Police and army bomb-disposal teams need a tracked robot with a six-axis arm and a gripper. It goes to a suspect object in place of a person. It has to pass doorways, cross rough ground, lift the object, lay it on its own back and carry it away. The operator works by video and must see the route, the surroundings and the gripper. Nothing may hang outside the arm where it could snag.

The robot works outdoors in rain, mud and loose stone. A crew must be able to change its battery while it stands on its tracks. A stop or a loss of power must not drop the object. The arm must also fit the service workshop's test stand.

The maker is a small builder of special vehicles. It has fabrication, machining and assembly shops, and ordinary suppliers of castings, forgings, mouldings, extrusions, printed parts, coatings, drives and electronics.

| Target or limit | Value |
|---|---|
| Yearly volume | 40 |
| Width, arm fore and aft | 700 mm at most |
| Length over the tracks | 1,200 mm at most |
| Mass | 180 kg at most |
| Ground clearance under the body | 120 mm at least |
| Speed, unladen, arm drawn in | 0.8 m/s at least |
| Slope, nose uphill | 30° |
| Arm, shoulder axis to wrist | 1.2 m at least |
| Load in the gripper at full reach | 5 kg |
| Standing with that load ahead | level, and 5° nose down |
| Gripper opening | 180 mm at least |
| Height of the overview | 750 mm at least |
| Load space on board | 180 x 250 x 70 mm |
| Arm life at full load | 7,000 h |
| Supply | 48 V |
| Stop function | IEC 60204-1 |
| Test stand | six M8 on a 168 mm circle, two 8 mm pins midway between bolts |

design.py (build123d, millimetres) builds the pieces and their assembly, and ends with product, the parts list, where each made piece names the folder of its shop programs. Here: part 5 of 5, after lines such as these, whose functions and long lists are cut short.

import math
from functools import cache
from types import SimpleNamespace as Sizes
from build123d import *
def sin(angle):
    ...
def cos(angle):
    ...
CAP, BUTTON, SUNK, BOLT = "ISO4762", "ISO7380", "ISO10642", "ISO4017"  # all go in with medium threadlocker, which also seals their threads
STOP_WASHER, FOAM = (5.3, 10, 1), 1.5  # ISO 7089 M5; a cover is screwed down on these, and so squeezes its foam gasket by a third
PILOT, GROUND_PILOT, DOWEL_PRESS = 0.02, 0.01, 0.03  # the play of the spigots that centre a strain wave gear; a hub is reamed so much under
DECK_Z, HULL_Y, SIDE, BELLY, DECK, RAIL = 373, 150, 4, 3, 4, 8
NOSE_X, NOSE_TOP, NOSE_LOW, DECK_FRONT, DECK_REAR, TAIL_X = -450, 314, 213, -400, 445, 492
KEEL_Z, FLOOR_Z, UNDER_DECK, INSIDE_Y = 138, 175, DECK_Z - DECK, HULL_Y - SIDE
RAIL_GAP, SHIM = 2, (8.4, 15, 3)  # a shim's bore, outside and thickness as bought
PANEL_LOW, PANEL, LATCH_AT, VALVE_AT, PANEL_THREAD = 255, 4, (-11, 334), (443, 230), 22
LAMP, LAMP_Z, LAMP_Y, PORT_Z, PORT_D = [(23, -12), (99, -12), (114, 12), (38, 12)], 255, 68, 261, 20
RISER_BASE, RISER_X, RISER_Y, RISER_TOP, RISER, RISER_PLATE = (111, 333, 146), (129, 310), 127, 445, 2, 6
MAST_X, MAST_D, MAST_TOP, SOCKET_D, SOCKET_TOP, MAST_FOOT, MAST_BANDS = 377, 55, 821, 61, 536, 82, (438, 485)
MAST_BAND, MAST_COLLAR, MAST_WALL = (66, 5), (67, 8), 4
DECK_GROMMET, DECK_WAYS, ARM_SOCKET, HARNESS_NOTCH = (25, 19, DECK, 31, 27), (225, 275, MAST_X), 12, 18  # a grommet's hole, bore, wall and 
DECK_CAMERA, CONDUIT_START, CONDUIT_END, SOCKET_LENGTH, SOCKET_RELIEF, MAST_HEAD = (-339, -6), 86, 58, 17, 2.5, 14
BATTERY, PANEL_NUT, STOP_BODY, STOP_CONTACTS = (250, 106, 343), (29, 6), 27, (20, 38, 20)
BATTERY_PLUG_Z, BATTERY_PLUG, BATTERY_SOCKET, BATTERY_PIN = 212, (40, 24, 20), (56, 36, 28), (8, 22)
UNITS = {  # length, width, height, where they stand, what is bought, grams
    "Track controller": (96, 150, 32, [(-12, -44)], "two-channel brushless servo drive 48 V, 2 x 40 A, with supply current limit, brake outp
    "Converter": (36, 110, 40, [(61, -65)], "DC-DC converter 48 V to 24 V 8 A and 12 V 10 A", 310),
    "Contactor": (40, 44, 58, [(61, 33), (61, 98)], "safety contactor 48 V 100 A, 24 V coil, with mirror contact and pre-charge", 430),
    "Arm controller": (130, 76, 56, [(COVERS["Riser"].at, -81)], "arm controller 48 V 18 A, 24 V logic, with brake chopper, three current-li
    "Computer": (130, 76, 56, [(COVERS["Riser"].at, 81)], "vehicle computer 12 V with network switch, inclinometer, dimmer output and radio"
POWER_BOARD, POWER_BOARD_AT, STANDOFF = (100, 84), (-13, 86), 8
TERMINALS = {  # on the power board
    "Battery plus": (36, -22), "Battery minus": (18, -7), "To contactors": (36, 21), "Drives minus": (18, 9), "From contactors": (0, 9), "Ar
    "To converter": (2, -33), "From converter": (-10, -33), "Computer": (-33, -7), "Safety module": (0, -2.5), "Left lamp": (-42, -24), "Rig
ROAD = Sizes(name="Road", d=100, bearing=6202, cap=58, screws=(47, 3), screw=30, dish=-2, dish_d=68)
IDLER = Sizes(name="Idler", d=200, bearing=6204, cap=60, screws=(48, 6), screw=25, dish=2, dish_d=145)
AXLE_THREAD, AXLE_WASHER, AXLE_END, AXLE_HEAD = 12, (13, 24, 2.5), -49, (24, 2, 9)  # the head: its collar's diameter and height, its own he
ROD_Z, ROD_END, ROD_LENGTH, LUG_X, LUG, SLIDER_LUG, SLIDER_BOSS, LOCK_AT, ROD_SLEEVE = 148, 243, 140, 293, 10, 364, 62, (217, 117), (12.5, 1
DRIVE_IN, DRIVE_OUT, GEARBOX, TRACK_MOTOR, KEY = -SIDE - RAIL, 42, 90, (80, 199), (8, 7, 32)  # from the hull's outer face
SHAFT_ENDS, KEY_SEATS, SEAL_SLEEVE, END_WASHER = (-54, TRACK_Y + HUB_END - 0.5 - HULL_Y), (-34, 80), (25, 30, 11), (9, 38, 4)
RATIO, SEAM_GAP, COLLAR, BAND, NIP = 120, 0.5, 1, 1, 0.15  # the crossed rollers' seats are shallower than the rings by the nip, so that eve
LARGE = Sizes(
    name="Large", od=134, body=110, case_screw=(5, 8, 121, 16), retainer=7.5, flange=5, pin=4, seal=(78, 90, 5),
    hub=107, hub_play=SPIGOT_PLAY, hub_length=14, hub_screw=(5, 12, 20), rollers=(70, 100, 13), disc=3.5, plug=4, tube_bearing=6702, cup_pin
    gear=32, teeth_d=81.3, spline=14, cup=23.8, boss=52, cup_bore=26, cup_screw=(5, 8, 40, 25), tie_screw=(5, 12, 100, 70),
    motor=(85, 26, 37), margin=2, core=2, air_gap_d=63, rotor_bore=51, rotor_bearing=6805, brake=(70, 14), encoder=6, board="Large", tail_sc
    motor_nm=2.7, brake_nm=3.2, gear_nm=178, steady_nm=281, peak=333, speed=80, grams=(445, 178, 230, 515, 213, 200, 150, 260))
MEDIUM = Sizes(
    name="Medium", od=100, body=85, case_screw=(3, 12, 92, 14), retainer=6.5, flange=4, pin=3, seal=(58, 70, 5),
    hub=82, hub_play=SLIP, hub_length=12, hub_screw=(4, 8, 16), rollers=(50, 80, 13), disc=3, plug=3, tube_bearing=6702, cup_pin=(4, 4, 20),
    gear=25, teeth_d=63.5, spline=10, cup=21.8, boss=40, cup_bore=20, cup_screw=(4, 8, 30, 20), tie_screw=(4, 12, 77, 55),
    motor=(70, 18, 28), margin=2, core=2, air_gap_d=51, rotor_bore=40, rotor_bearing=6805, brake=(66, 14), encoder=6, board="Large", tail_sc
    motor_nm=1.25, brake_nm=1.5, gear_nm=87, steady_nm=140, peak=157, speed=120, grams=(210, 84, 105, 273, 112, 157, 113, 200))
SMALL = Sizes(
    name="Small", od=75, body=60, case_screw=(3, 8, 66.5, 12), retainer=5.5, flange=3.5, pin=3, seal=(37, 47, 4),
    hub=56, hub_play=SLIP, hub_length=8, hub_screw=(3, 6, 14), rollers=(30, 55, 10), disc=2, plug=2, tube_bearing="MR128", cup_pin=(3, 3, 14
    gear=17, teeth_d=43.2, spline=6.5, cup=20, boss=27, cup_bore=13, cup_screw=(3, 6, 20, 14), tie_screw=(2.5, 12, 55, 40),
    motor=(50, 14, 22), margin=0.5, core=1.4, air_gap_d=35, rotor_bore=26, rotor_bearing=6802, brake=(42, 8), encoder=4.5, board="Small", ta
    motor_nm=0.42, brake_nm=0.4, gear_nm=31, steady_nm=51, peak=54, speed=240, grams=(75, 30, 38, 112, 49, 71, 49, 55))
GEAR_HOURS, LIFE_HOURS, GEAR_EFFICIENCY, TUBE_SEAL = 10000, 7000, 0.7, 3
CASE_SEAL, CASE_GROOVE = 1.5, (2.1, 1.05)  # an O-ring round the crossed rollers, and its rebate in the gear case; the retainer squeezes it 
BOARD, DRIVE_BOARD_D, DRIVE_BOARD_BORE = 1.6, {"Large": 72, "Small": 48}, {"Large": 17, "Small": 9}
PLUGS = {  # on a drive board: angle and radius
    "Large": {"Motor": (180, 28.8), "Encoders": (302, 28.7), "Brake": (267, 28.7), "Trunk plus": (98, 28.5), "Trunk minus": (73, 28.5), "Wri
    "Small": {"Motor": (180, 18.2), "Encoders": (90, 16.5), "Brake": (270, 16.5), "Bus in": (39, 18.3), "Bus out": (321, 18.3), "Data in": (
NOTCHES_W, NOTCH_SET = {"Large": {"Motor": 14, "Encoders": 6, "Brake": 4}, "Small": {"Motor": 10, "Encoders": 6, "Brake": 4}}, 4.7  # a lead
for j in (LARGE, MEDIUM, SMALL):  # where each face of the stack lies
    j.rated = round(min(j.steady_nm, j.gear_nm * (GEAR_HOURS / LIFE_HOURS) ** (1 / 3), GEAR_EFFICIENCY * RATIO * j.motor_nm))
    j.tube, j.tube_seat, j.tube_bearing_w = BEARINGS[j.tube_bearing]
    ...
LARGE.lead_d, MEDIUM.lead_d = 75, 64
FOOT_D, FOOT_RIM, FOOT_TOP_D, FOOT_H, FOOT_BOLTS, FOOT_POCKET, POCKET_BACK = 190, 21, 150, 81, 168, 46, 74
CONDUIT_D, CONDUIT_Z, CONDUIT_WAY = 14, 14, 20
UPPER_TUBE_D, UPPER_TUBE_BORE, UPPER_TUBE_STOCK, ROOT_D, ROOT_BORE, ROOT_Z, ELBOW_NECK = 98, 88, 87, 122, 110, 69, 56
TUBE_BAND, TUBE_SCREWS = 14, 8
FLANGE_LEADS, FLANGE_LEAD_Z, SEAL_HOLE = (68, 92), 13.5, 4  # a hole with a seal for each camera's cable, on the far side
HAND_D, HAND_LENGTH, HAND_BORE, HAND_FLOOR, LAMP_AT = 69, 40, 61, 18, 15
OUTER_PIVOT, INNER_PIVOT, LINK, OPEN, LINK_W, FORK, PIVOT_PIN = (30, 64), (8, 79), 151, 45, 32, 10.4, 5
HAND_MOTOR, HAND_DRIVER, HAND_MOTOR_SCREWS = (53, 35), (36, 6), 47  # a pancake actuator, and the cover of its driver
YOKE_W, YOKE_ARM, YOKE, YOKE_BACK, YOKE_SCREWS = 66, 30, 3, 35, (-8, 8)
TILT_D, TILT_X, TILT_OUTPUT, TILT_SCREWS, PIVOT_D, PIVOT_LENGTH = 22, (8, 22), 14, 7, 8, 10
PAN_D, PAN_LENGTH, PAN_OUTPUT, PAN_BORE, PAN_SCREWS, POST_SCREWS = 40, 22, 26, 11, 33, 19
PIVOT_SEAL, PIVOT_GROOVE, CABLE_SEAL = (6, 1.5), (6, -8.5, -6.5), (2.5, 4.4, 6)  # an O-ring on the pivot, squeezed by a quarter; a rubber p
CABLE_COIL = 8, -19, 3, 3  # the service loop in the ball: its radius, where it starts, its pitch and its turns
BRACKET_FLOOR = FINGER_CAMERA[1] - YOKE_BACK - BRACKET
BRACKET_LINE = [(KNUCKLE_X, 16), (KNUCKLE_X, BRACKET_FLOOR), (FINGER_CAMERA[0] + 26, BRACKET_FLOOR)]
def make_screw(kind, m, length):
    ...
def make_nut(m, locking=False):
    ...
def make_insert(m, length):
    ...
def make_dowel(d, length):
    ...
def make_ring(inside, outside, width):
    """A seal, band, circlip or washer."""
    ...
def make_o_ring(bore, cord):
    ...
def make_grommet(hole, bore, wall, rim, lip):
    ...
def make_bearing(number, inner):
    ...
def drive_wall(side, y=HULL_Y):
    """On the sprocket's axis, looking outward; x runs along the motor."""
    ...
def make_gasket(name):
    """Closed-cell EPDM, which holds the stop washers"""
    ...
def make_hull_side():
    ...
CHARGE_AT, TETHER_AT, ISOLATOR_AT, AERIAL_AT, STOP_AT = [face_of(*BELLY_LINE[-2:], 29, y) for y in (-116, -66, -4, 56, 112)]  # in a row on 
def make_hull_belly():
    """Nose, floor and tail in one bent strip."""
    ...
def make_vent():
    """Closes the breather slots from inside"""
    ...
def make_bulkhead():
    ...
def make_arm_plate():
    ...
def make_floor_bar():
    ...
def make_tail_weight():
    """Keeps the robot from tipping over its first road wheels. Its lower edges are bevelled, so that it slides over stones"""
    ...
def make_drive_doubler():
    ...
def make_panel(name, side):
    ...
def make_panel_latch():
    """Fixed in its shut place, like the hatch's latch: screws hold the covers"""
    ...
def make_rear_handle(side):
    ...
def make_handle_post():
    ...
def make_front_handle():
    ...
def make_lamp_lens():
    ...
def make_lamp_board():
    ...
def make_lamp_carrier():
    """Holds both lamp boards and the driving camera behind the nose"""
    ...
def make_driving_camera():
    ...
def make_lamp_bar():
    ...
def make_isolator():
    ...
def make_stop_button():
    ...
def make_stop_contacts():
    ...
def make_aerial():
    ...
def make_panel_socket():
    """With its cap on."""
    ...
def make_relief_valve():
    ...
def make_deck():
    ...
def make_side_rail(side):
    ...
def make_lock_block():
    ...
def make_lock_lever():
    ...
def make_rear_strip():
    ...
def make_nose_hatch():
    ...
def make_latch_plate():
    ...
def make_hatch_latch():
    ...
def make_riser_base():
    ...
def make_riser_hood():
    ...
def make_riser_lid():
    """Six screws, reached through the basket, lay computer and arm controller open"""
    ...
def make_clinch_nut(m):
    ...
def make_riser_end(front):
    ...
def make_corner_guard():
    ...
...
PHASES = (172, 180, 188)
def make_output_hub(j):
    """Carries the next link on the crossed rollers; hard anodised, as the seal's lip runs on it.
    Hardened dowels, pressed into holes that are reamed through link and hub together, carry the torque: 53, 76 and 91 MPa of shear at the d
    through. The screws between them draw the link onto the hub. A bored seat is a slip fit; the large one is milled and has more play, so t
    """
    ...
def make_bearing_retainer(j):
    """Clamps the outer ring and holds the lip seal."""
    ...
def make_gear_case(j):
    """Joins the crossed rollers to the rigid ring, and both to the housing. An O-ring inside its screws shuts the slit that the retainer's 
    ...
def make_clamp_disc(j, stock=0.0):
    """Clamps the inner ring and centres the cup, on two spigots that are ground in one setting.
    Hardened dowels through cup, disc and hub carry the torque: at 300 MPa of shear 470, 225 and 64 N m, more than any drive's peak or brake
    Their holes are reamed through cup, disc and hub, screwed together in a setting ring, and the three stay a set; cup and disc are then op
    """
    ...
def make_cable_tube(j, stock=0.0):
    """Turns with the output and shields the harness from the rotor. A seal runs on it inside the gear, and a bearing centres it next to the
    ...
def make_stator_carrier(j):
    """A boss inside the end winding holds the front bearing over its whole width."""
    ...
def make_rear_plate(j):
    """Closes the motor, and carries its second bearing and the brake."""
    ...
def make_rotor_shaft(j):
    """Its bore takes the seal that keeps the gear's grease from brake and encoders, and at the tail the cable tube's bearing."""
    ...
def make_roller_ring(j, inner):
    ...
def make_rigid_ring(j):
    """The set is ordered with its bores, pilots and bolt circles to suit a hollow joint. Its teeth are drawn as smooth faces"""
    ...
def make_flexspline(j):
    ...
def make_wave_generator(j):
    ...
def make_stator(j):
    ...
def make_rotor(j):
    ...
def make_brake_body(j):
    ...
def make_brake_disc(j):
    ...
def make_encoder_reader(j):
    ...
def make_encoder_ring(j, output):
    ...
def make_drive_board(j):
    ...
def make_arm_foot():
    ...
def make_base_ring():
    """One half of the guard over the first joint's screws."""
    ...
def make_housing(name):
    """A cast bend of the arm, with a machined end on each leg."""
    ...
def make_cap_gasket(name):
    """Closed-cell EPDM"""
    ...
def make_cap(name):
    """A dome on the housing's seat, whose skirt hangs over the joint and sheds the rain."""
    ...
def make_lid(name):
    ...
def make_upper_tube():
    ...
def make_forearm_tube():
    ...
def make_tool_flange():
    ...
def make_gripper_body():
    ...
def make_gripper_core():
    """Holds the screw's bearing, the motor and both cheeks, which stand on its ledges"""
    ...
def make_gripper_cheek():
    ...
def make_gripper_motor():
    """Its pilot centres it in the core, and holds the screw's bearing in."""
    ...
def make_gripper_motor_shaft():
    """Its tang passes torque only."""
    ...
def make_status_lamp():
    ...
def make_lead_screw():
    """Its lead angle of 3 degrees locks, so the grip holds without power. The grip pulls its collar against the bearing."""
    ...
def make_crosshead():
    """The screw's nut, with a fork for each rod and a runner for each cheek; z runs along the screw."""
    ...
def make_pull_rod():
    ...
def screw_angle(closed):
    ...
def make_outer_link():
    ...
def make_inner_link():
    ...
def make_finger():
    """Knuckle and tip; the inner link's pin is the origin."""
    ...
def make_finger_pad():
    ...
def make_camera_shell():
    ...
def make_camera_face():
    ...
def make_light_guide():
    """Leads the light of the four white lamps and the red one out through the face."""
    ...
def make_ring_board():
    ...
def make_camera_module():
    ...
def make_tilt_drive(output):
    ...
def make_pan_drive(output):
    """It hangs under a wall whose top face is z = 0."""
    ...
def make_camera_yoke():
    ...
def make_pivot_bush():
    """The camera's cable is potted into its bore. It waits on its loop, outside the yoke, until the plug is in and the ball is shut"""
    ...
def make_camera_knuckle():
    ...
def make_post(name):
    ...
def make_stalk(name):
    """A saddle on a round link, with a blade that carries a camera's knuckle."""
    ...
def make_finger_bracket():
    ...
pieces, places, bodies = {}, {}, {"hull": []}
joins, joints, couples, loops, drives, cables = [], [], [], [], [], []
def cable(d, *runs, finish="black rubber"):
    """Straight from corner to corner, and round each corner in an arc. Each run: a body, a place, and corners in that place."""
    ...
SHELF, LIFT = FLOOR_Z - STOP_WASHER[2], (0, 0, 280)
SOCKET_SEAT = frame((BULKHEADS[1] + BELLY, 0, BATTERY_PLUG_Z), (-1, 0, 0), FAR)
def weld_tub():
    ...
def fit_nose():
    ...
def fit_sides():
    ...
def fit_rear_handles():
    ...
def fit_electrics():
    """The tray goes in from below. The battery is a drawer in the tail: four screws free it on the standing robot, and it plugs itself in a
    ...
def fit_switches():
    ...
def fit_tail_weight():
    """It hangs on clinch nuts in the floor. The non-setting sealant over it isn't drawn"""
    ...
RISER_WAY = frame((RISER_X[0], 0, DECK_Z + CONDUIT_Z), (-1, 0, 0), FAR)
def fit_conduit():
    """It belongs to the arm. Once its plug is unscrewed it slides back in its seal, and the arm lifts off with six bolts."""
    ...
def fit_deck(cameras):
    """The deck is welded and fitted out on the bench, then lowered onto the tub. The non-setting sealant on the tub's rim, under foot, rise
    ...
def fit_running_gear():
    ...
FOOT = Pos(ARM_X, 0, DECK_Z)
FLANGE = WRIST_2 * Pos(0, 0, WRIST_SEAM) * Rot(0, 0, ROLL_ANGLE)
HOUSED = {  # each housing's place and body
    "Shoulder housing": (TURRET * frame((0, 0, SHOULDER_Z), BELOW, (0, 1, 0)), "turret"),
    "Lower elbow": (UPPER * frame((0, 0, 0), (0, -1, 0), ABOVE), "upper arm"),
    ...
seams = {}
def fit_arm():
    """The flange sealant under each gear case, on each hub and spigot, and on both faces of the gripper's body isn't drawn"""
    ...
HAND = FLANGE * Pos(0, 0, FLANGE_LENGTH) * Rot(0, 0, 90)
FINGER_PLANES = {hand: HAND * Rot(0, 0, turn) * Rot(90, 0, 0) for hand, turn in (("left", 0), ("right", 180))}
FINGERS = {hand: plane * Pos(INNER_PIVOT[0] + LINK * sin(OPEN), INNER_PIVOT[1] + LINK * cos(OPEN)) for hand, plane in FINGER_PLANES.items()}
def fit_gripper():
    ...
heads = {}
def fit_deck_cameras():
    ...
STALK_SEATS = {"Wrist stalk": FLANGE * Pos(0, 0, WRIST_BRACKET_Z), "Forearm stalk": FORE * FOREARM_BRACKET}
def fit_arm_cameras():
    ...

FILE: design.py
# ======== Harness
# The 7 mm leads between battery socket, isolator, power board, contactors and track controller are single cores of 10 mm2. The arm motors' phases and the brakes' leads are single cores too.
# The encoders' leads and the trunk's tails to flat plugs are flat, and given by their thickness. The others have all the cores of their load: the arm controller's feed 2 x 2.5 mm2,
# the charger's 2 x 1.5, the converter's 2 x 1. Each lead ends in the plug or lug that its board takes.
# These plugs, the ties and the service loops over the tray aren't drawn, nor are the loose cores that twist in the joints


def wire_hull():
    hull = lambda d, *points: cable(d, ("hull", Pos(), *points))
    controller, converter, contactor = [SHELF + UNITS[name][2] for name in list(UNITS)[:3]]
    over, behind = 331, lambda place, y, depth: tuple((place * Pos(0, y, -depth)).position)
    x, y = SOCKET_SEAT.position.X + BATTERY_SOCKET[2] / 2, BATTERY_SOCKET[0] / 2

    def board(name, high):
        """From a terminal of the power board, straight up."""
        x, y, _ = Vector(POWER_BOARD_AT) + Vector(TERMINALS[name])
        return (x, y, SHELF + STANDOFF + BOARD + 7), (x, y, high)

    def riser(d, unit, angle, high, *points):
        """On through a grommet of the deck, at this angle in its bore, to a plug that faces the middle of the riser."""
        r, y = DECK_GROMMET[1] / 2 - d / 2 - 0.3, UNITS[unit][3][0][1]
        x, face = DECK_WAYS[unit == "Computer"] + r * cos(angle), y - math.copysign(UNITS[unit][1] / 2, y)
        return [*points, (x, r * sin(angle), points[-1][2]), (x, r * sin(angle), DECK_Z + high), (x, face, DECK_Z + high)]

    def lead(d, *route):
        hull(d, *riser(d, *route))

    hull(7, *board("Battery minus", 290), (x, 74, 290), (x, 74, BATTERY_PLUG_Z), (x, y, BATTERY_PLUG_Z))
    hull(7, (x, -y, BATTERY_PLUG_Z), (x, -72, BATTERY_PLUG_Z), (x, -72, 320), (340, -56, 320), behind(ISOLATOR_AT, 36, 40), behind(ISOLATOR_AT, PANEL_THREAD / 2, 40))  # battery to isolator
    hull(7, behind(ISOLATOR_AT, -PANEL_THREAD / 2, 40), behind(ISOLATOR_AT, -36, 40), (340, 36, 320), (130, 62, over), *board("Battery plus", over)[::-1])
    hull(7, *board("To contactors", 275), (70, 110, 275), (70, 110, contactor))
    hull(7, (70, 86, contactor), (70, 86, 262), (70, 40, 262), (70, 40, contactor))  # from one contactor to the other
    hull(7, (52, 20, contactor), (52, 20, 262), (10, 0, 262), (10, 0, controller))  # to the track controller
    hull(7, *board("Drives minus", 268), (-26, 22, 268), (-26, 22, controller))
    hull(7, *board("From contactors", 281), (22, 42, 281), (52, 28, 281), (52, 28, contactor))
    hull(6, *board("Charger", 300), (40, -80, 300), (130, -95, 322), (340, -110, 318), behind(CHARGE_AT, 0, 38), behind(CHARGE_AT, 0, 15))
    hull(4, *board("To converter", 240), (-9, 22, 240), (61, -20, 240), (61, -20, converter))
    hull(5, *board("From converter", 248), (0, -40, 248), (61, -45, 248), (61, -45, converter))
    lead(7, "Arm controller", 180, 30, *board("Arm", 312), (-20, -30, 312), (130, -30, over), (170, -10, over))
    lead(3, "Arm controller", 250, 16, *board("Safety module", 322), (-10, -42, 322), (130, -42, over), (200, -30, over))
    lead(4, "Arm controller", 320, 22, tuple((STOP_AT * Pos(10, 0, -37)).position), (404, 112, 345), (330, 60, 345), (300, 20, 338))  # the stop button's two channels
    lead(3, "Arm controller", 285, 54, (-32, -80, controller), (-32, -80, 284), (108, -48, 300), (126, -46, 352))  # from the safety module to the track controller's stop input
    lead(3.5, "Arm controller", 35, 42, (50, 46, contactor), (50, 46, 310), (105, 38, 322), (130, 36, 324))  # each contactor's coil and mirror contact
    lead(3.5, "Arm controller", 105, 48, (50, 86, contactor), (50, 86, 316), (105, 46, 328), (130, 42, 338))
    lead(4, "Computer", 90, 16, *board("Computer", 300), (-30, 112, 300), (80, 104, 300), (112, 104, 304), (126, 84, 340), (200, 56, 340), (262, 56, 340))  # 12 V, and a third core that dims the headlamps
    lead(3, "Computer", 50, 22, behind(AERIAL_AT, 0, 15), behind(AERIAL_AT, 0, 30), (370, 50, 328))  # aerial
    lead(3, "Computer", 330, 34, behind(TETHER_AT, 0, 15), behind(TETHER_AT, 0, 30), (370, -60, 333))  # tether
    lead(3, "Computer", 250, 46, (-20, -80, controller), (-20, -80, 292), (108, -60, 292), (126, -56, 345), (240, -40, 345))  # the track controller's bus
    hull(3, (170, -43, DECK_Z + 44), (170, 43, DECK_Z + 44))  # computer to arm controller: commands, video, watchdog and reset
    for side, corners in ((-1, [(-20, -100, 292), (-20, -100, controller)]), (1, [(-42, 5, 292), (-42, 5, controller)])):  # track motors, with brake and encoder
        end = drive_wall(side) * Pos(GEARBOX / 2 + TRACK_MOTOR[1], 0, DRIVE_IN - GEARBOX / 2)
        cable(12, ("hull", end, (0, 0, 0), *[(36, 0, 0)] * (side > 0)), ("hull", Pos(), *corners))
    for side, name in ((-1, "Left lamp"), (1, "Right lamp")):
        hull(3, *board(name, 304 + 4 * side), (-60, 26 * side, 304 + 4 * side), (-420, 30 * side, 300), (-422, LAMP_Y * side, 278), (-422, LAMP_Y * side, LAMP_Z), (NOSE_X + BELLY + 9 + BOARD, LAMP_Y * side, LAMP_Z))
    forward = lambda y: [(-290, y, 292), (-100, y, 316), (104, y - 14, 316), (128, y - 14, 354), (240, y - 14, 354)]
    lead(3, "Computer", 130, 28, (NOSE_X + 30, 0, PORT_Z), (-380, 0, PORT_Z), *forward(44))  # driving camera
    lead(2.5, "Computer", 170, 40, (DECK_CAMERA[0] + 14, DECK_CAMERA[1], UNDER_DECK - PAN_LENGTH), (DECK_CAMERA[0] + 14, DECK_CAMERA[1], 315), *forward(40))  # deck camera's pan
    lead(2.5, "Computer", 10, 28, (MAST_X, 14, MAST_TOP - DECK - PAN_LENGTH), (MAST_X, 14, DECK_Z + 90), (MAST_X, 4, DECK_Z + 30), (MAST_X, 4, 354))  # mast camera's pan
    for name, place, route in (("deck", Pos(*DECK_CAMERA, DECK_Z), (210, 52, (*DECK_CAMERA, 300), *forward(36))), ("mast", Pos(MAST_X, 0, MAST_TOP), (290, 52, (MAST_X, 0, 354)))):
        cable(2.5, ("hull", Pos(), *riser(2.5, "Computer", *route)[::-1]), ("hull", place, (0, 0, -30)), (name + " post", place, (0, -1.2, 0), (0, 6.6, 24), (0, 40, 24)), *into_head(name, name + " post"))


def into_head(name, body):
    """Along the yoke's far arm, and in through the hollow pivot."""
    x = -YOKE_W / 2 - 9
    return [(body, heads[name], (x, 0, -YOKE_BACK), (x, 0, 0), (PIVOT_LENGTH - YOKE_W / 2, 0, 0))]


def wire_ball(place, body, ball):
    """The cable's jacket ends in the pivot's potting. Its pair goes on as a loose coil of 150 to the module's socket; 60 degrees of tilt wind that up by an eighteenth."""
    (r, start, pitch, turns), inlet = CABLE_COIL, PIVOT_LENGTH - YOKE_W / 2
    coil = [(start + pitch * angle / 360, r * sin(angle), r * cos(angle)) for angle in range(90, 360 * turns + 91, 45)]
    end = coil[-1][0]
    cable(1, (body, place, (inlet, 0, 0), (start - 0.6, 0, 0)), (ball, place, (start - 0.4, r / 3, r * 0.8), *coil, (end, r * 0.7, -16), (-3, 0, -16), (-3, 0, -8)))


def board_point(j, title, out=0.0, across=0.0, high=0.0):
    """A point in a cartridge, from the middle of a plug on its board: outward, along the rim, and above the board."""
    angle, r = PLUGS[j.board][title]
    x, y, _ = Vector(r + out, across).rotate(Axis.Z, -angle)
    return x, y, j.board_z - BOARD - high


def wire_cartridge(j, at, body):
    """Every lead runs outside the reader, through its notch in the board's rim, and turns into its plug."""
    for angle in PHASES:
        (x, y, _), pin, high = Vector(j.lead_d / 2, 0).rotate(Axis.Z, angle), (angle - PHASES[1]) / (PHASES[2] - PHASES[1]) * (4 if j.board == "Large" else 3), j.core / 2 + 0.3
        cable(j.core, (body, at, (x, y, j.plate_z + 0.5), (x, y, j.brake_z - 0.5), board_point(j, "Motor", NOTCH_SET + 5 * j.core - 1.8, pin, high), board_point(j, "Motor", 2, pin, high)))
    for title, d, start, cores in (("Brake", 1, j.brake_z - 3, (-0.6, 0.6)), ("Encoders", 0.8, j.encoder_z - 0.2, (0,))):
        rim = j.brake[0] / 2 - PLUGS[j.board][title][1]
        for across in cores:
            cable(d, (body, at, (*board_point(j, title, rim + d / 2, across)[:2], start), board_point(j, title, rim + 1.8, across, 1.5), board_point(j, title, 1, across, 1.5)))


def wire_arm():
    at = {name: place for name, (place, _) in HOUSED.items()}

    def behind(j, name, body, dip, parting, turn):
        """The trunk behind a joint's board, so far from it: its bend onto the axis, the place where one length ends and the next begins, and its next bend."""
        back = j.board_z - BOARD
        tail = lambda d, *points: cable(d, (body, seams[name], (parting, 0, back - dip), *points))
        for title, side in (("Data in", -1), ("Data out", 1)):
            if j.board == "Large":
                tail(2, (-8, 16 * side, back - 16), board_point(j, title, 0, 0, 13), board_point(j, title, 0, 0, 4))
            else:
                tail(0.8, (0, 8 * side, back - 4.2), board_point(j, title, -4, 0, 3.6), board_point(j, title, 0, 0, 1.5))
        for title in ("Trunk plus", "Trunk minus") * (j.board == "Large"):  # the lugs of both lengths lie on one terminal
            tail(3.4, board_point(j, title, -12, 0, 6), board_point(j, title, 0, 0, 6))
        for title, side in {"Large": [], "Medium": [("Wrist", 1)], "Small": [("Bus in", 1), ("Bus out", -1)]}[j.name]:
            tail(1.3, board_point(j, title, 9, 11 * side, 4), board_point(j, title, 9.5, 0, 1), board_point(j, title, 2, 0, 1))
        return [(body, seams[name], (x, 0, back - dip)) for x in (0, parting, turn)]

    def through(name, j, fixed, moving):
        return (fixed, seams[name], (0, 0, j.carrier_z)), (moving, seams[name], (0, 0, j.cup_z))

    base, shoulder, elbow = behind(LARGE, "base", "hull", 32, 30, 62), behind(LARGE, "shoulder", "upper arm", 21, 27, 46), behind(MEDIUM, "elbow", "upper arm", 19, 22, 40)
    pitch, yaw, roll = [behind(SMALL, name, body, 6.8, 15, turn) for name, body, turn in (("wrist pitch", "forearm", 28), ("wrist yaw", "wrist 1", 30), ("tool roll", "wrist 2", 30))]
    way_in, back = DECK_Z + CONDUIT_Z, HAND_FLOOR - HAND_MOTOR[1]
    cable(8, ("hull", Pos(), (195, -43, way_in), (195, 0, way_in), (RISER_X[0] + RISER + 10, 0, way_in)))  # arm controller to arm socket
    cable(8, ("hull", RISER_WAY, (0, 0, SOCKET_LENGTH - 11.2)), ("hull", FOOT, (62, 0, CONDUIT_Z)), base[2], base[1])
    cable(8, base[1], base[0], *through("base", LARGE, "hull", "turret"), ("turret", at["Shoulder housing"], (0, 0, 0)), *through("shoulder", LARGE, "upper arm", "turret")[::-1], *shoulder[:2])
    cable(8, *shoulder[1:], ("upper arm", at["Lower elbow"], (98, 0, 0)), ("upper arm", at["Upper elbow"], (80, 0, 0)), elbow[2], elbow[1])
    cable(4.5, elbow[1], elbow[0], *through("elbow", MEDIUM, "upper arm", "forearm"), ("forearm", at["Forearm elbow"], (0, 0, 0)), ("forearm", at["Forearm end"], (62, 0, 0)), pitch[2], pitch[1])
    cable(3.5, pitch[1], pitch[0], *through("wrist pitch", SMALL, "forearm", "wrist 1"), ("wrist 1", at["Wrist elbow"], (34, 0, 0)), yaw[2], yaw[1])
    cable(3.5, yaw[1], yaw[0], *through("wrist yaw", SMALL, "wrist 1", "wrist 2"), ("wrist 2", at["Wrist housing"], (34, 0, 0)), roll[2], roll[1])
    cable(3.5, roll[1], roll[0], *through("tool roll", SMALL, "wrist 2", "hand"), ("hand", HAND, (0, 0, back - HAND_DRIVER[1])))
    for x in (-0.5, 0.5):  # from the gripper's driver to the lamp
        beside_motor = -HAND_MOTOR[0] / 2 - 0.7
        cable(0.8, ("hand", HAND, (x, -HAND_DRIVER[0] / 2, back - 3), (x, beside_motor, back - 3), (x, beside_motor, LAMP_AT), (x, 5 - HAND_D / 2, LAMP_AT)))
    out_of_flange = lambda angle: ("hand", FLANGE * Rot(0, 0, angle), (0.4, 0, -2), (0.4, 0, 6.5), (16, 0, 6.5), (25, 0, FLANGE_LEAD_Z), (47, 0, FLANGE_LEAD_Z))
    cable(2.5, out_of_flange(FLANGE_LEADS[0]), ("hand", STALK_SEATS["Wrist stalk"], (70, 44, 0)), *into_head("wrist", "hand"))
    link = FINGER_PLANES["left"] * Pos(*OUTER_PIVOT) * Rot(0, 0, -OPEN)
    cable(2.5, out_of_flange(FLANGE_LEADS[1]), ("hand", HAND, (40, 0, 4), (40, 0, 30)), ("left outer link", link, (26, 16, 0), (21.5, 33, 0), (7, LINK - 4, 0)),
          ("left finger", FINGERS["left"], (BRACKET_LINE[-1][0] + 10, BRACKET_FLOOR - 6, 0)), *into_head("finger", "left finger"))
    seat = STALK_SEATS["Forearm stalk"]
    cable(2.5, pitch[1], ("forearm", at["Forearm end"], (30, -8, -27), (54, -8, 0)), ("forearm", seat, (12, 0, 0), (52, 0, 0), (70, -10, -6), (60, -84, -6)), *into_head("forearm", "forearm"))


def copies_of(name, shape):
    return [place * shape for place in places[name]]


if __name__ == "__main__":
    order = [*weld_tub(), *fit_nose(), *fit_rear_handles(), *fit_switches(), *fit_tail_weight(), *fit_running_gear(), *fit_electrics(), *fit_deck(fit_deck_cameras), *fit_sides(), *fit_conduit(), *fit_arm(), *fit_gripper(), *fit_arm_cameras()]
    wire_hull()
    wire_arm()
    assembly = Compound(children=[
        *copies_of("Hull belly", make_hull_belly()),  # Hull belly
        *copies_of("Hull side", make_hull_side()),  # Hull side
        *copies_of("Bulkhead", make_bulkhead()),  # Bulkhead
        *copies_of("Floor bar", make_floor_bar()),  # Floor bar
        *copies_of("Drive doubler", make_drive_doubler()),  # Drive doubler
        *copies_of("Lamp bar", make_lamp_bar()),  # Lamp bar
        *copies_of("Lock boss", make_lock_boss()),  # Lock boss
        *copies_of("Battery frame", make_battery_frame()),  # Battery frame
        *copies_of("Battery runner", make_battery_runner()),  # Battery runner
        *copies_of("Clinch nut M5", make_clinch_nut(5)),  # Clinch nut M5
        *copies_of("Lamp carrier", make_lamp_carrier()),  # Lamp carrier
        *copies_of("Lamp board", make_lamp_board()),  # Lamp board
        *copies_of("Driving camera", make_driving_camera()),  # Driving camera
        *copies_of("Lamp lens", make_lamp_lens()),  # Lamp lens
        *copies_of("Handle post", make_handle_post()),  # Handle post
        *copies_of("Front handle", make_front_handle()),  # Front handle
        *copies_of("Vent", make_vent()),  # Vent
        *copies_of("Cap screw M3x8", make_screw(CAP, 3, 8)),  # Cap screw M3x8
        *copies_of("Cap screw M4x8", make_screw(CAP, 4, 8)),  # Cap screw M4x8
        *copies_of("Cap screw M6x10", make_screw(CAP, 6, 10)),  # Cap screw M6x10
        *copies_of("Near rear handle", make_rear_handle(-1)),  # Near rear handle
        *copies_of("Countersunk screw M4x12", make_screw(SUNK, 4, 12)),  # Countersunk screw M4x12
        *copies_of("Far rear handle", make_rear_handle(1)),  # Far rear handle
        *copies_of("Stop button", make_stop_button()),  # Stop button
        *copies_of("Panel nut", make_ring(PANEL_THREAD, *PANEL_NUT)),  # Panel nut
        *copies_of("Aerial", make_aerial()),  # Aerial
        *copies_of("Isolator", make_isolator()),  # Isolator
        *copies_of("Panel socket", make_panel_socket()),  # Panel socket
        *copies_of("Tether socket", make_panel_socket()),  # Tether socket
        *copies_of("Relief valve", make_relief_valve()),  # Relief valve
        *copies_of("Stop contacts", make_stop_contacts()),  # Stop contacts
        *copies_of("Tail weight", make_tail_weight()),  # Tail weight
        *copies_of("Track beam", make_track_beam()),  # Track beam
        *copies_of("Wheel hub", make_wheel_hub()),  # Wheel hub
        *copies_of("Tension lug", make_tension_lug()),  # Tension lug
        *copies_of("Weld nut M8", make_nut(8)),  # Weld nut M8
        *copies_of("Strut skin", make_strut_skin()),  # Strut skin
        *copies_of("Strut back", make_strut_back()),  # Strut back
        *copies_of("Strut cheek", make_strut_cheek()),  # Strut cheek
        *copies_of("Strut saddle", make_strut_saddle()),  # Strut saddle
        *copies_of("Skid shoe", make_skid_shoe()),  # Skid shoe
        *copies_of("Tail skid shoe", make_skid_shoe(tail=True)),  # Tail skid shoe
        *copies_of("Countersunk screw M4x6", make_screw(SUNK, 4, 6)),  # Countersunk screw M4x6
        *copies_of("Beam plug", make_beam_plug()),  # Beam plug
        *copies_of("Idler slider", make_idler_slider()),  # Idler slider
        *copies_of("Tension rod", make_tension_rod()),  # Tension rod
        *copies_of("Rod sleeve", make_ring(*ROD_SLEEVE)),  # Rod sleeve
        *copies_of("Nut M12", make_nut(12)),  # Nut M12
        *copies_of("Cap screw M8x12", make_screw(CAP, 8, 12)),  # Cap screw M8x12
        *copies_of("Road axle", make_axle(ROAD)),  # Road axle
        *copies_of("Road carrier", make_wheel_carrier(ROAD)),  # Road carrier
        *copies_of("Road wheel", make_wheel(ROAD)),  # Road wheel
        *copies_of("Road spacer", make_axle_spacer(ROAD)),  # Road spacer
        *copies_of("Bearing 6202 outer ring", make_bearing(6202, inner=False)),  # Bearing 6202 outer ring
        *copies_of("Bearing 6202 inner ring", make_bearing(6202, inner=True)),  # Bearing 6202 inner ring
        *copies_of("Washer M12", make_ring(*AXLE_WASHER)),  # Washer M12
        *copies_of("Lock nut M12", make_nut(12, locking=True)),  # Lock nut M12
        *copies_of("Road cap", make_wheel_cap(ROAD)),  # Road cap
        *copies_of("Button screw M4x30", make_screw(BUTTON, 4, 30)),  # Button screw M4x30
        *copies_of("Idler axle", make_axle(IDLER)),  # Idler axle
        *copies_of("Idler carrier", make_wheel_carrier(IDLER)),  # Idler carrier
        *copies_of("Idler inner carrier", make_wheel_carrier(IDLER, inner=True)),  # Idler inner carrier
        *copies_of("Idler wheel", make_wheel(IDLER)),  # Idler wheel
        *copies_of("Idler spacer", make_axle_spacer(IDLER)),  # Idler spacer
        *copies_of("Bearing 6204 outer ring", make_bearing(6204, inner=False)),  # Bearing 6204 outer ring
        *copies_of("Bearing 6204 inner ring", make_bearing(6204, inner=True)),  # Bearing 6204 inner ring
        *copies_of("Idler cap", make_wheel_cap(IDLER)),  # Idler cap
        *copies_of("Button screw M4x25", make_screw(BUTTON, 4, 25)),  # Button screw M4x25
        *copies_of("Track motor", make_track_motor()),  # Track motor
        *copies_of("Track motor output", make_track_motor_output()),  # Track motor output
        *copies_of("Drive housing", make_drive_housing()),  # Drive housing
        *copies_of("Sprocket shaft", make_sprocket_shaft()),  # Sprocket shaft
        *copies_of("Bearing 3005 outer ring", make_bearing(3005, inner=False)),  # Bearing 3005 outer ring
        *copies_of("Bearing 3005 inner ring", make_bearing(3005, inner=True)),  # Bearing 3005 inner ring
        *copies_of("Key", make_key()),  # Key
        *copies_of("Shaft seal", make_ring(30, 47, 7)),  # Shaft seal
        *copies_of("Seal sleeve", make_ring(*SEAL_SLEEVE)),  # Seal sleeve
        *copies_of("Sprocket", make_sprocket()),  # Sprocket
        *copies_of("Sprocket ring", make_sprocket_ring()),  # Sprocket ring
        *copies_of("End washer", make_ring(*END_WASHER)),  # End washer
        *copies_of("Hub cover", make_hub_cover()),  # Hub cover
        *copies_of("Track", make_track()),  # Track
        *copies_of("Cap screw M8x35", make_screw(CAP, 8, 35)),  # Cap screw M8x35
        *copies_of("Cap screw M8x20", make_screw(CAP, 8, 20)),  # Cap screw M8x20
        *copies_of("Button screw M4x40", make_screw(BUTTON, 4, 40)),  # Button screw M4x40
        *copies_of("Bolt M8x20", make_screw(BOLT, 8, 20)),  # Bolt M8x20
        *copies_of("Battery socket", make_battery_socket()),  # Battery socket
        *copies_of("Battery contact", make_dowel(*BATTERY_PIN)),  # Battery contact
        *copies_of("Battery", make_battery()),  # Battery

        *copies_of("Tray", make_tray()),  # Tray
        *copies_of("Spacer", make_ring(3.2, 6, STANDOFF)),  # Spacer
        *copies_of("Track controller", make_unit("Track controller")),  # Track controller
        *copies_of("Converter", make_unit("Converter")),  # Converter
        *copies_of("Contactor", make_unit("Contactor")),  # Contactor
        *copies_of("Power board", make_power_board()),  # Power board
        *copies_of("Cap screw M3x14", make_screw(CAP, 3, 14)),  # Cap screw M3x14
        *copies_of("Cap screw M4x10", make_screw(CAP, 4, 10)),  # Cap screw M4x10
        *copies_of("Battery gasket", make_gasket("Battery")),  # Battery gasket
        *copies_of("Washer M5", make_ring(*STOP_WASHER)),  # Washer M5
        *copies_of("Button screw M5x16", make_screw(BUTTON, 5, 16)),  # Button screw M5x16
        *copies_of("Tray gasket", make_gasket("Tray")),  # Tray gasket
        *copies_of("Deck", make_deck()),  # Deck
        *copies_of("Near rail", make_side_rail(-1)),  # Near rail
        *copies_of("Far rail", make_side_rail(1)),  # Far rail
        *copies_of("Lock block", make_lock_block()),  # Lock block
        *copies_of("Rear strip", make_rear_strip()),  # Rear strip
        *copies_of("Nose hatch", make_nose_hatch()),  # Nose hatch
        *copies_of("Latch plate", make_latch_plate()),  # Latch plate
        *copies_of("Hatch latch", make_hatch_latch()),  # Hatch latch
        *copies_of("Arm plate", make_arm_plate()),  # Arm plate
        *copies_of("Deck grommet", make_grommet(*DECK_GROMMET)),  # Deck grommet
        *copies_of("Hatch gasket", make_gasket("Hatch")),  # Hatch gasket
        *copies_of("Countersunk screw M4x10", make_screw(SUNK, 4, 10)),  # Countersunk screw M4x10
        *copies_of("Riser base", make_riser_base()),  # Riser base
        *copies_of("Riser hood", make_riser_hood()),  # Riser hood
        *copies_of("Clinch nut M4", make_clinch_nut(4)),  # Clinch nut M4
        *copies_of("Riser front", make_riser_end(front=True)),  # Riser front
        *copies_of("Riser back", make_riser_end(front=False)),  # Riser back
        *copies_of("Corner guard", make_corner_guard()),  # Corner guard
        *copies_of("Conduit socket", make_conduit_socket()),  # Conduit socket
        *copies_of("Arm socket", make_arm_socket()),  # Arm socket
        *copies_of("Riser lid", make_riser_lid()),  # Riser lid
        *copies_of("Basket rib", make_basket_rib()),  # Basket rib
        *copies_of("Basket runner", make_basket_runner()),  # Basket runner
        *copies_of("Basket rim", make_basket_rim()),  # Basket rim
        *copies_of("Arm controller", make_unit("Arm controller")),  # Arm controller
        *copies_of("Cap screw M4x6", make_screw(CAP, 4, 6)),  # Cap screw M4x6
        *copies_of("Computer", make_unit("Computer")),  # Computer
        *copies_of("Cap screw M5x10", make_screw(CAP, 5, 10)),  # Cap screw M5x10
        *copies_of("Riser gasket", make_gasket("Riser")),  # Riser gasket
        *copies_of("Mast socket", make_mast_socket()),  # Mast socket
        *copies_of("Mast tube", make_mast_tube()),  # Mast tube
        *copies_of("Mast band", make_mast_ring(*MAST_BAND)),  # Mast band
        *copies_of("Mast collar", make_mast_ring(*MAST_COLLAR)),  # Mast collar
        *copies_of("Button screw M4x8", make_screw(BUTTON, 4, 8)),  # Button screw M4x8
        *copies_of("Mast head", make_mast_head()),  # Mast head
        *copies_of("Pan drive", make_pan_drive(output=False)),  # Pan drive
        *copies_of("Pan drive output", make_pan_drive(output=True)),  # Pan drive output
        *copies_of("Mast post", make_post("Mast post")),  # Mast post
        *copies_of("Cable seal", make_ring(*CABLE_SEAL)),  # Cable seal
        *copies_of("Countersunk screw M3x10", make_screw(SUNK, 3, 10)),  # Countersunk screw M3x10
        *copies_of("Countersunk screw M3x8", make_screw(SUNK, 3, 8)),  # Countersunk screw M3x8
        *copies_of("Camera shell", make_camera_shell()),  # Camera shell
        *copies_of("Camera face", make_camera_face()),  # Camera face
        *copies_of("Light guide", make_light_guide()),  # Light guide
        *copies_of("Ring board", make_ring_board()),  # Ring board
        *copies_of("Camera module", make_camera_module()),  # Camera module
        *copies_of("Tilt drive", make_tilt_drive(output=False)),  # Tilt drive
        *copies_of("Tilt drive output", make_tilt_drive(output=True)),  # Tilt drive output
        *copies_of("Camera yoke", make_camera_yoke()),  # Camera yoke
        *copies_of("Pivot bush", make_pivot_bush()),  # Pivot bush
        *copies_of("Pivot seal", make_o_ring(*PIVOT_SEAL)),  # Pivot seal
        *copies_of("Countersunk screw M2x6", make_screw(SUNK, 2, 6)),  # Countersunk screw M2x6
        *copies_of("Camera knuckle", make_camera_knuckle()),  # Camera knuckle
        *copies_of("Insert M4x8", make_insert(4, 8)),  # Insert M4x8
        *copies_of("Insert M3x6", make_insert(3, 6)),  # Insert M3x6
        *copies_of("Cap screw M4x25", make_screw(CAP, 4, 25)),  # Cap screw M4x25
        *copies_of("Deck post", make_post("Deck post")),  # Deck post
        *copies_of("Shim", make_ring(*SHIM[:2], RAIL_GAP)),  # Shim
        *copies_of("Countersunk screw M4x16", make_screw(SUNK, 4, 16)),  # Countersunk screw M4x16
        *copies_of("Lock lever", make_lock_lever()),  # Lock lever
        *copies_of("Bolt M8x12", make_screw(BOLT, 8, 12)),  # Bolt M8x12
        *copies_of("Near front panel", make_panel("Front panel", -1)),  # Near front panel
        *copies_of("Front panel gasket", make_gasket("Front panel")),  # Front panel gasket
        *copies_of("Near rear panel", make_panel("Rear panel", -1)),  # Near rear panel
        *copies_of("Rear panel gasket", make_gasket("Rear panel")),  # Rear panel gasket
        *copies_of("Panel latch", make_panel_latch()),  # Panel latch
        *copies_of("Far front panel", make_panel("Front panel", 1)),  # Far front panel
        *copies_of("Far rear panel", make_panel("Rear panel", 1)),  # Far rear panel
        *copies_of("Conduit plug", make_conduit_plug()),  # Conduit plug
        *copies_of("Conduit", make_conduit()),  # Conduit
        *copies_of("Conduit seal", make_conduit_seal()),  # Conduit seal
        *copies_of("Shoulder housing", make_housing("Shoulder housing")),  # Shoulder housing
        *copies_of("Lower elbow", make_housing("Lower elbow")),  # Lower elbow
        *copies_of("Upper elbow", make_housing("Upper elbow")),  # Upper elbow
        *copies_of("Forearm elbow", make_housing("Forearm elbow")),  # Forearm elbow
        *copies_of("Forearm end", make_housing("Forearm end")),  # Forearm end
        *copies_of("Wrist elbow", make_housing("Wrist elbow")),  # Wrist elbow
        *copies_of("Wrist housing", make_housing("Wrist housing")),  # Wrist housing
        *copies_of("Arm foot", make_arm_foot()),  # Arm foot
        *copies_of("Tool flange", make_tool_flange()),  # Tool flange
        *copies_of("Upper tube", make_upper_tube()),  # Upper tube
        *copies_of("Forearm tube", make_forearm_tube()),  # Forearm tube
        *copies_of("Dowel 8x24", make_dowel(8, 24)),  # Dowel 8x24
        *copies_of("Large bearing retainer", make_bearing_retainer(LARGE)),  # Large bearing retainer
        *copies_of("Large gear case", make_gear_case(LARGE)),  # Large gear case
        *copies_of("Large output hub", make_output_hub(LARGE)),  # Large output hub
        *copies_of("Large lip seal", make_ring(*LARGE.seal)),  # Large lip seal
        *copies_of("Large outer roller ring", make_roller_ring(LARGE, inner=False)),  # Large outer roller ring
        *copies_of("Large inner roller ring", make_roller_ring(LARGE, inner=True)),  # Large inner roller ring
        *copies_of("Large cable tube", make_cable_tube(LARGE)),  # Large cable tube
        *copies_of("Large clamp disc", make_clamp_disc(LARGE)),  # Large clamp disc
        *copies_of("Large flexspline", make_flexspline(LARGE)),  # Large flexspline
        *copies_of("Large rigid ring", make_rigid_ring(LARGE)),  # Large rigid ring
        *copies_of("Large wave generator", make_wave_generator(LARGE)),  # Large wave generator
        *copies_of("Large stator carrier", make_stator_carrier(LARGE)),  # Large stator carrier
        *copies_of("Large rear plate", make_rear_plate(LARGE)),  # Large rear plate
        *copies_of("Large stator", make_stator(LARGE)),  # Large stator
        *copies_of("Large rotor", make_rotor(LARGE)),  # Large rotor
        *copies_of("Large rotor shaft", make_rotor_shaft(LARGE)),  # Large rotor shaft
        *copies_of("Bearing 6805 outer ring", make_bearing(6805, inner=False)),  # Bearing 6805 outer ring
        *copies_of("Bearing 6805 inner ring", make_bearing(6805, inner=True)),  # Bearing 6805 inner ring
        *copies_of("Bearing 6702 outer ring", make_bearing(6702, inner=False)),  # Bearing 6702 outer ring
        *copies_of("Bearing 6702 inner ring", make_bearing(6702, inner=True)),  # Bearing 6702 inner ring
        *copies_of("Tube seal 15", make_ring(LARGE.tube - PILOT, LARGE.tube_seat, TUBE_SEAL)),  # Tube seal 15
        *copies_of("Hardened dowel 5x24", make_dowel(5, 24)),  # Hardened dowel 5x24
        *copies_of("Large case seal", make_o_ring(LARGE.rollers[1], CASE_SEAL)),  # Large case seal
        *copies_of("Hardened dowel 5x20", make_dowel(5, 20)),  # Hardened dowel 5x20
        *copies_of("Large brake body", make_brake_body(LARGE)),  # Large brake body
        *copies_of("Large brake disc", make_brake_disc(LARGE)),  # Large brake disc
        *copies_of("Large encoder reader", make_encoder_reader(LARGE)),  # Large encoder reader
        *copies_of("Large motor encoder ring", make_encoder_ring(LARGE, output=False)),  # Large motor encoder ring
        *copies_of("Large output encoder ring", make_encoder_ring(LARGE, output=True)),  # Large output encoder ring
        *copies_of("Large drive board", make_drive_board(LARGE)),  # Large drive board
        *copies_of("Dowel 4x10", make_dowel(4, 10)),  # Dowel 4x10
        *copies_of("Cap screw M5x25", make_screw(CAP, 5, 25)),  # Cap screw M5x25
        *copies_of("Cap screw M5x70", make_screw(CAP, 5, 70)),  # Cap screw M5x70
        *copies_of("Cap screw M3x25", make_screw(CAP, 3, 25)),  # Cap screw M3x25
        *copies_of("Cap screw M5x16", make_screw(CAP, 5, 16)),  # Cap screw M5x16
        *copies_of("Cap screw M8x25", make_screw(CAP, 8, 25)),  # Cap screw M8x25
        *copies_of("Countersunk screw M5x20", make_screw(SUNK, 5, 20)),  # Countersunk screw M5x20
        *copies_of("Base ring", make_base_ring()),  # Base ring
        *copies_of("Cap screw M3x12", make_screw(CAP, 3, 12)),  # Cap screw M3x12
        *copies_of("Large band", make_ring(LARGE.od - 2 * BAND, LARGE.od, COLLAR + LARGE.hub_length)),  # Large band
        *copies_of("Root band", make_ring(ROOT_D - 2 * BAND, ROOT_D, TUBE_BAND)),  # Root band
        *copies_of("Tube band", make_ring(UPPER_TUBE_D - 2 * BAND, UPPER_TUBE_D, TUBE_BAND)),  # Tube band
        *copies_of("Medium bearing retainer", make_bearing_retainer(MEDIUM)),  # Medium bearing retainer
        *copies_of("Medium gear case", make_gear_case(MEDIUM)),  # Medium gear case
        *copies_of("Medium output hub", make_output_hub(MEDIUM)),  # Medium output hub
        *copies_of("Medium lip seal", make_ring(*MEDIUM.seal)),  # Medium lip seal
        *copies_of("Medium outer roller ring", make_roller_ring(MEDIUM, inner=False)),  # Medium outer roller ring
        *copies_of("Medium inner roller ring", make_roller_ring(MEDIUM, inner=True)),  # Medium inner roller ring
        *copies_of("Medium cable tube", make_cable_tube(MEDIUM)),  # Medium cable tube
        *copies_of("Medium clamp disc", make_clamp_disc(MEDIUM)),  # Medium clamp disc
        *copies_of("Medium flexspline", make_flexspline(MEDIUM)),  # Medium flexspline
        *copies_of("Medium rigid ring", make_rigid_ring(MEDIUM)),  # Medium rigid ring
        *copies_of("Medium wave generator", make_wave_generator(MEDIUM)),  # Medium wave generator
        *copies_of("Medium stator carrier", make_stator_carrier(MEDIUM)),  # Medium stator carrier
        *copies_of("Medium rear plate", make_rear_plate(MEDIUM)),  # Medium rear plate
        *copies_of("Medium stator", make_stator(MEDIUM)),  # Medium stator
        *copies_of("Medium rotor", make_rotor(MEDIUM)),  # Medium rotor
        *copies_of("Medium rotor shaft", make_rotor_shaft(MEDIUM)),  # Medium rotor shaft
        *copies_of("Hardened dowel 4x20", make_dowel(4, 20)),  # Hardened dowel 4x20
        *copies_of("Medium case seal", make_o_ring(MEDIUM.rollers[1], CASE_SEAL)),  # Medium case seal
        *copies_of("Hardened dowel 4x16", make_dowel(4, 16)),  # Hardened dowel 4x16
        *copies_of("Medium brake body", make_brake_body(MEDIUM)),  # Medium brake body
        *copies_of("Medium brake disc", make_brake_disc(MEDIUM)),  # Medium brake disc
        *copies_of("Medium encoder reader", make_encoder_reader(MEDIUM)),  # Medium encoder reader
        *copies_of("Medium motor encoder ring", make_encoder_ring(MEDIUM, output=False)),  # Medium motor encoder ring
        *copies_of("Medium output encoder ring", make_encoder_ring(MEDIUM, output=True)),  # Medium output encoder ring
        *copies_of("Dowel 3x10", make_dowel(3, 10)),  # Dowel 3x10
        *copies_of("Cap screw M4x20", make_screw(CAP, 4, 20)),  # Cap screw M4x20
        *copies_of("Cap screw M4x55", make_screw(CAP, 4, 55)),  # Cap screw M4x55
        *copies_of("Medium band", make_ring(MEDIUM.od - 2 * BAND, MEDIUM.od, COLLAR + MEDIUM.hub_length)),  # Medium band
        *copies_of("Small bearing retainer", make_bearing_retainer(SMALL)),  # Small bearing retainer
        *copies_of("Small gear case", make_gear_case(SMALL)),  # Small gear case
        *copies_of("Small output hub", make_output_hub(SMALL)),  # Small output hub
        *copies_of("Small lip seal", make_ring(*SMALL.seal)),  # Small lip seal
        *copies_of("Small outer roller ring", make_roller_ring(SMALL, inner=False)),  # Small outer roller ring
        *copies_of("Small inner roller ring", make_roller_ring(SMALL, inner=True)),  # Small inner roller ring
        *copies_of("Small cable tube", make_cable_tube(SMALL)),  # Small cable tube
        *copies_of("Small clamp disc", make_clamp_disc(SMALL)),  # Small clamp disc
        *copies_of("Small flexspline", make_flexspline(SMALL)),  # Small flexspline
        *copies_of("Small rigid ring", make_rigid_ring(SMALL)),  # Small rigid ring
        *copies_of("Small wave generator", make_wave_generator(SMALL)),  # Small wave generator
        *copies_of("Small stator carrier", make_stator_carrier(SMALL)),  # Small stator carrier
        *copies_of("Small rear plate", make_rear_plate(SMALL)),  # Small rear plate
        *copies_of("Small stator", make_stator(SMALL)),  # Small stator
        *copies_of("Small rotor", make_rotor(SMALL)),  # Small rotor
        *copies_of("Small rotor shaft", make_rotor_shaft(SMALL)),  # Small rotor shaft
        *copies_of("Bearing 6802 outer ring", make_bearing(6802, inner=False)),  # Bearing 6802 outer ring
        *copies_of("Bearing 6802 inner ring", make_bearing(6802, inner=True)),  # Bearing 6802 inner ring
        *copies_of("Bearing MR128 outer ring", make_bearing("MR128", inner=False)),  # Bearing MR128 outer ring
        *copies_of("Bearing MR128 inner ring", make_bearing("MR128", inner=True)),  # Bearing MR128 inner ring
        *copies_of("Tube seal 8", make_ring(SMALL.tube - PILOT, SMALL.tube_seat, TUBE_SEAL)),  # Tube seal 8
        *copies_of("Hardened dowel 3x14", make_dowel(3, 14)),  # Hardened dowel 3x14
        *copies_of("Small case seal", make_o_ring(SMALL.rollers[1], CASE_SEAL)),  # Small case seal
        *copies_of("Small brake body", make_brake_body(SMALL)),  # Small brake body
        *copies_of("Small brake disc", make_brake_disc(SMALL)),  # Small brake disc
        *copies_of("Small encoder reader", make_encoder_reader(SMALL)),  # Small encoder reader
        *copies_of("Small motor encoder ring", make_encoder_ring(SMALL, output=False)),  # Small motor encoder ring
        *copies_of("Small output encoder ring", make_encoder_ring(SMALL, output=True)),  # Small output encoder ring
        *copies_of("Small drive board", make_drive_board(SMALL)),  # Small drive board
        *copies_of("Cap screw M2.5x40", make_screw(CAP, 2.5, 40)),  # Cap screw M2.5x40
        *copies_of("Cap screw M2x16", make_screw(CAP, 2, 16)),  # Cap screw M2x16
        *copies_of("Countersunk screw M3x14", make_screw(SUNK, 3, 14)),  # Countersunk screw M3x14
        *copies_of("Small band", make_ring(SMALL.od - 2 * BAND, SMALL.od, COLLAR + SMALL.hub_length)),  # Small band
        *copies_of("Flange band", make_ring(SMALL.od - 2 * BAND, SMALL.od, COLLAR + SMALL.hub_length)),  # Flange band
        *copies_of("Shoulder lid", make_lid("Shoulder housing")),  # Shoulder lid
        *copies_of("Shoulder lid gasket", make_cap_gasket("Shoulder lid")),  # Shoulder lid gasket
        *copies_of("Shoulder cap", make_cap("Shoulder cap")),  # Shoulder cap
        *copies_of("Shoulder cap gasket", make_cap_gasket("Shoulder cap")),  # Shoulder cap gasket
        *copies_of("Elbow cap", make_cap("Elbow cap")),  # Elbow cap
        *copies_of("Elbow cap gasket", make_cap_gasket("Elbow cap")),  # Elbow cap gasket
        *copies_of("Wrist cap", make_cap("Wrist cap")),  # Wrist cap
        *copies_of("Wrist cap gasket", make_cap_gasket("Wrist cap")),  # Wrist cap gasket
        *copies_of("Wrist lid", make_lid("Wrist housing")),  # Wrist lid
        *copies_of("Wrist lid gasket", make_cap_gasket("Wrist lid")),  # Wrist lid gasket
        *copies_of("Gripper body", make_gripper_body()),  # Gripper body
        *copies_of("Gripper core", make_gripper_core()),  # Gripper core
        *copies_of("Gripper cheek", make_gripper_cheek()),  # Gripper cheek
        *copies_of("Gripper motor", make_gripper_motor()),  # Gripper motor
        *copies_of("Gripper motor shaft", make_gripper_motor_shaft()),  # Gripper motor shaft
        *copies_of("Lead screw", make_lead_screw()),  # Lead screw
        *copies_of("Crosshead", make_crosshead()),  # Crosshead
        *copies_of("Bearing 3001 outer ring", make_bearing(3001, inner=False)),  # Bearing 3001 outer ring
        *copies_of("Bearing 3001 inner ring", make_bearing(3001, inner=True)),  # Bearing 3001 inner ring
        *copies_of("Circlip", make_ring(11.5, 16, 1)),  # Circlip
        *copies_of("Status lamp", make_status_lamp()),  # Status lamp
        *copies_of("Outer link", make_outer_link()),  # Outer link
        *copies_of("Inner link", make_inner_link()),  # Inner link
        *copies_of("Pull rod", make_pull_rod()),  # Pull rod
        *copies_of("Dowel 4x26", make_dowel(4, 26)),  # Dowel 4x26
        *copies_of("Dowel 4x32", make_dowel(4, 32)),  # Dowel 4x32
        *copies_of("Finger", make_finger()),  # Finger
        *copies_of("Finger pad", make_finger_pad()),  # Finger pad
        *copies_of("Dowel 5x32", make_dowel(5, 32)),  # Dowel 5x32
        *copies_of("Dowel 5x40", make_dowel(5, 40)),  # Dowel 5x40
        *copies_of("Wrist stalk", make_stalk("Wrist stalk")),  # Wrist stalk
        *copies_of("Button screw M4x10", make_screw(BUTTON, 4, 10)),  # Button screw M4x10
        *copies_of("Wrist knuckle", make_camera_knuckle()),  # Wrist knuckle
        *copies_of("Forearm stalk", make_stalk("Forearm stalk")),  # Forearm stalk
        *copies_of("Finger bracket", make_finger_bracket()),  # Finger bracket
        *copies_of("Countersunk screw M3x6", make_screw(SUNK, 3, 6)),  # Countersunk screw M3x6
    ])
    product = {
        "name": "Tracked EOD robot with arm", "yearly": 40, "pieces": pieces, "bodies": bodies, "joins": joins, "joints": joints, "couples": couples, "loops": loops,
        "drives": drives, "order": order,
        # Rails; the pack gives 58.4 V at most, and every fuse on it is of a class above that
        #   48 V, 60 A: battery, blind-mate socket, isolator, power board, two contactors in series, track controller, all in 10 mm2 behind the pack's slow 80 A fuse.
        #     The rated load is 50 A. The peak of 95 A is 119 per cent of the fuse, which it bears for minutes; the controllers allow it for 2 s, and hold their sum to a mean of 60 A.
        #   48 V, 18 A and 25 A for 2 s: from the contactors through a 25 A fuse to the arm controller. Shoulder and elbow at rated torque and speed draw 16 A.
        #   48 V, 10 A: charging socket, through its 15 A fuse to the isolator's far side, so that the isolator makes the socket dead.
        #   24 V, 8 A: converter (10 A fuse, ahead of the contactors) through a 2 A fuse to the arm controller's logic and safety module, which feeds the contactors' coils.
        #     Each joint's board makes 12 V for its gates and 3.3 V for the encoders, and pulses its brake at 24 V.
        #   12 V, 10 A: converter; computer (7.5 A fuse), which feeds the deck, mast and driving cameras and both pan drives; headlamps (2 A fuse, 0.3 A each), through
        #     a transistor on the power board. They are dark until the operator lights them, and the computer dims them by pulsing it.
        # Stop, of category 1 to IEC 60204-1
        #   The button's two contacts go on two pulsed channels to the safety module, which sees a short between them. At the button, or at the computer's watchdog, its instant
        #   outputs tell track and arm controller to stop. They do so without the computer, on the ramp that they last had for this pose and slope, in 0.7 s at most, and set their
        #   brakes at standstill. After 1 s the two delayed outputs open one contactor each, whatever has happened; the lead screw keeps the grip, and the cameras stay on.
        #   The module reads both mirror contacts before it closes them. Letting the button out starts nothing: that takes a reset from the operator's console.
        # Loads
        #   Track motors, 16 A rated and 35 A peak, with their brakes and encoders: track controller, one hybrid cable of 12 mm each, with 3 x 4 mm2.
        #   Six arm motors, their brakes and encoders: each joint's own board. Rated and peak phase currents are 9 and 15 A at base and shoulder and 8 and 12 A at
        #     the elbow, in three cores of 1.5 mm2, and 5.2 and 8 A in the wrist, in three of 0.5 mm2. Each phase has two pins of its plug.
        #   The trunk has 48 V, the bus and a data pair for each of the arm's cameras. It runs in lengths from board to board, without a splice, so a cartridge comes out with its plugs drawn.
        #     To the elbow it is of 2.5 mm2 behind the 25 A fuse, with ring lugs on the boards' terminals, and each of these three boards has a 15 A fuse of its own.
        #     Beyond, it is of 0.5 mm2 from plug to plug, behind the 6.3 A fuse in the clip of the elbow's board; the controller holds wrist and gripper to 5 A together.
        #   Gripper motor (48 V, 1 A): its own driver at the trunk's end, which also feeds the lamp.
        #   The cameras on forearm and hand: each on its own pair, which passes the boards by their data plugs and carries 24 V from the arm controller, limited to 0.5 A.
        #   Each camera module gives 12 V to its ring board, and 12 V and the operator's commands to its tilt drive, which answers with its angle on the same line.
        #     Each pan drive has a lead with 12 V and the serial bus from the computer.
        # Tipping
        #   The chassis holds 362 N m about the first road wheels, 62 of them by its tail weight. All angles and speeds below leave this weight out, so it is wholly in hand.
        #   Without it the robot would hold 300 N m, and tip at 10 degrees nose down with 5 kg at full reach, and at 23 with 5 kg and the arm as drawn.
        #   From the inclinometer, the joints' angles and the shoulder's current, the computer keeps the slope under half that angle, and slope and ramp together under two thirds.
        #   Should the supply fail, the brakes fall in at once. So it also keeps the speed under 0.6 of that at which a dead stop would tip the robot, which then nods by a fifth
        #   of the angle that is left, and drives slower still with a load near the ground:
        #     5 kg at full reach: 0.4 m/s on the level, where 0.67 would tip it, and 0.2 m/s down 5 degrees, where 0.33 would;
        #     5 kg, arm as drawn: 0.75 m/s on the level, where 1.26 would tip it, and 0.38 m/s down 11 degrees, where 0.63 would. The full 0.92 m/s needs the arm drawn in further.
        #   It lowers a load at reach by 30 degrees a second at most, and limits the shoulder to 230 N m while the arm points ahead. Steep slopes are taken with the nose uphill.
        "cables": cables,
        "tools": [{"on": "Gripper body-1", "at": (HAND * Pos(0, 0, 290)).position, "payload_kg": 5}],
        "rolls": {"along": [-1, 0, 0], "wheels": [["left wheel 1", "Road wheel-1"], ["right wheel 1", "Road wheel-11"]], "driven_by": "left wheel 1"},
        "show": [
            {"light": True, "move": {"left track": 175, "right track": 175, "mast pan": 30, "mast tilt": 15, "deck tilt": 20}, "seconds": 1.2},
            {"move": {"base": 8, "shoulder": 35, "elbow": -40, "wrist pitch": -33, "wrist yaw": -15, "tool roll": 60, "deck pan": 20, "wrist tilt": 15}, "seconds": 1.4},
            {"move": {"grip": screw_angle(0.75 * OPEN)}, "seconds": 0.7},
            {"move": {"shoulder": -43, "elbow": -8, "wrist pitch": -79, "wrist yaw": -5, "tool roll": 10}, "seconds": 1.2},
            {"move": {"base": -160, "mast pan": 110}, "seconds": 1.4},
            {"move": {"grip": screw_angle(0.2 * OPEN)}, "seconds": 0.5}],
        "tolerances": {"together": [  # their dowel holes are reamed through both pieces before the cartridge is built, and the pieces stay together
            *[[f"{j.name} clamp disc", f"{j.name} output hub"] for j in (LARGE, MEDIUM, SMALL)],
            ["Shoulder housing", "Large output hub"], ["Forearm elbow", "Medium output hub"], *[[link, "Small output hub"] for link in ("Wrist elbow", "Wrist housing", "Tool flange")]]},
        "spec": {"grams": 157000, "volts": 48, "mates": [["Arm foot-1", f"PCD {FOOT_BOLTS}"]]},
    }
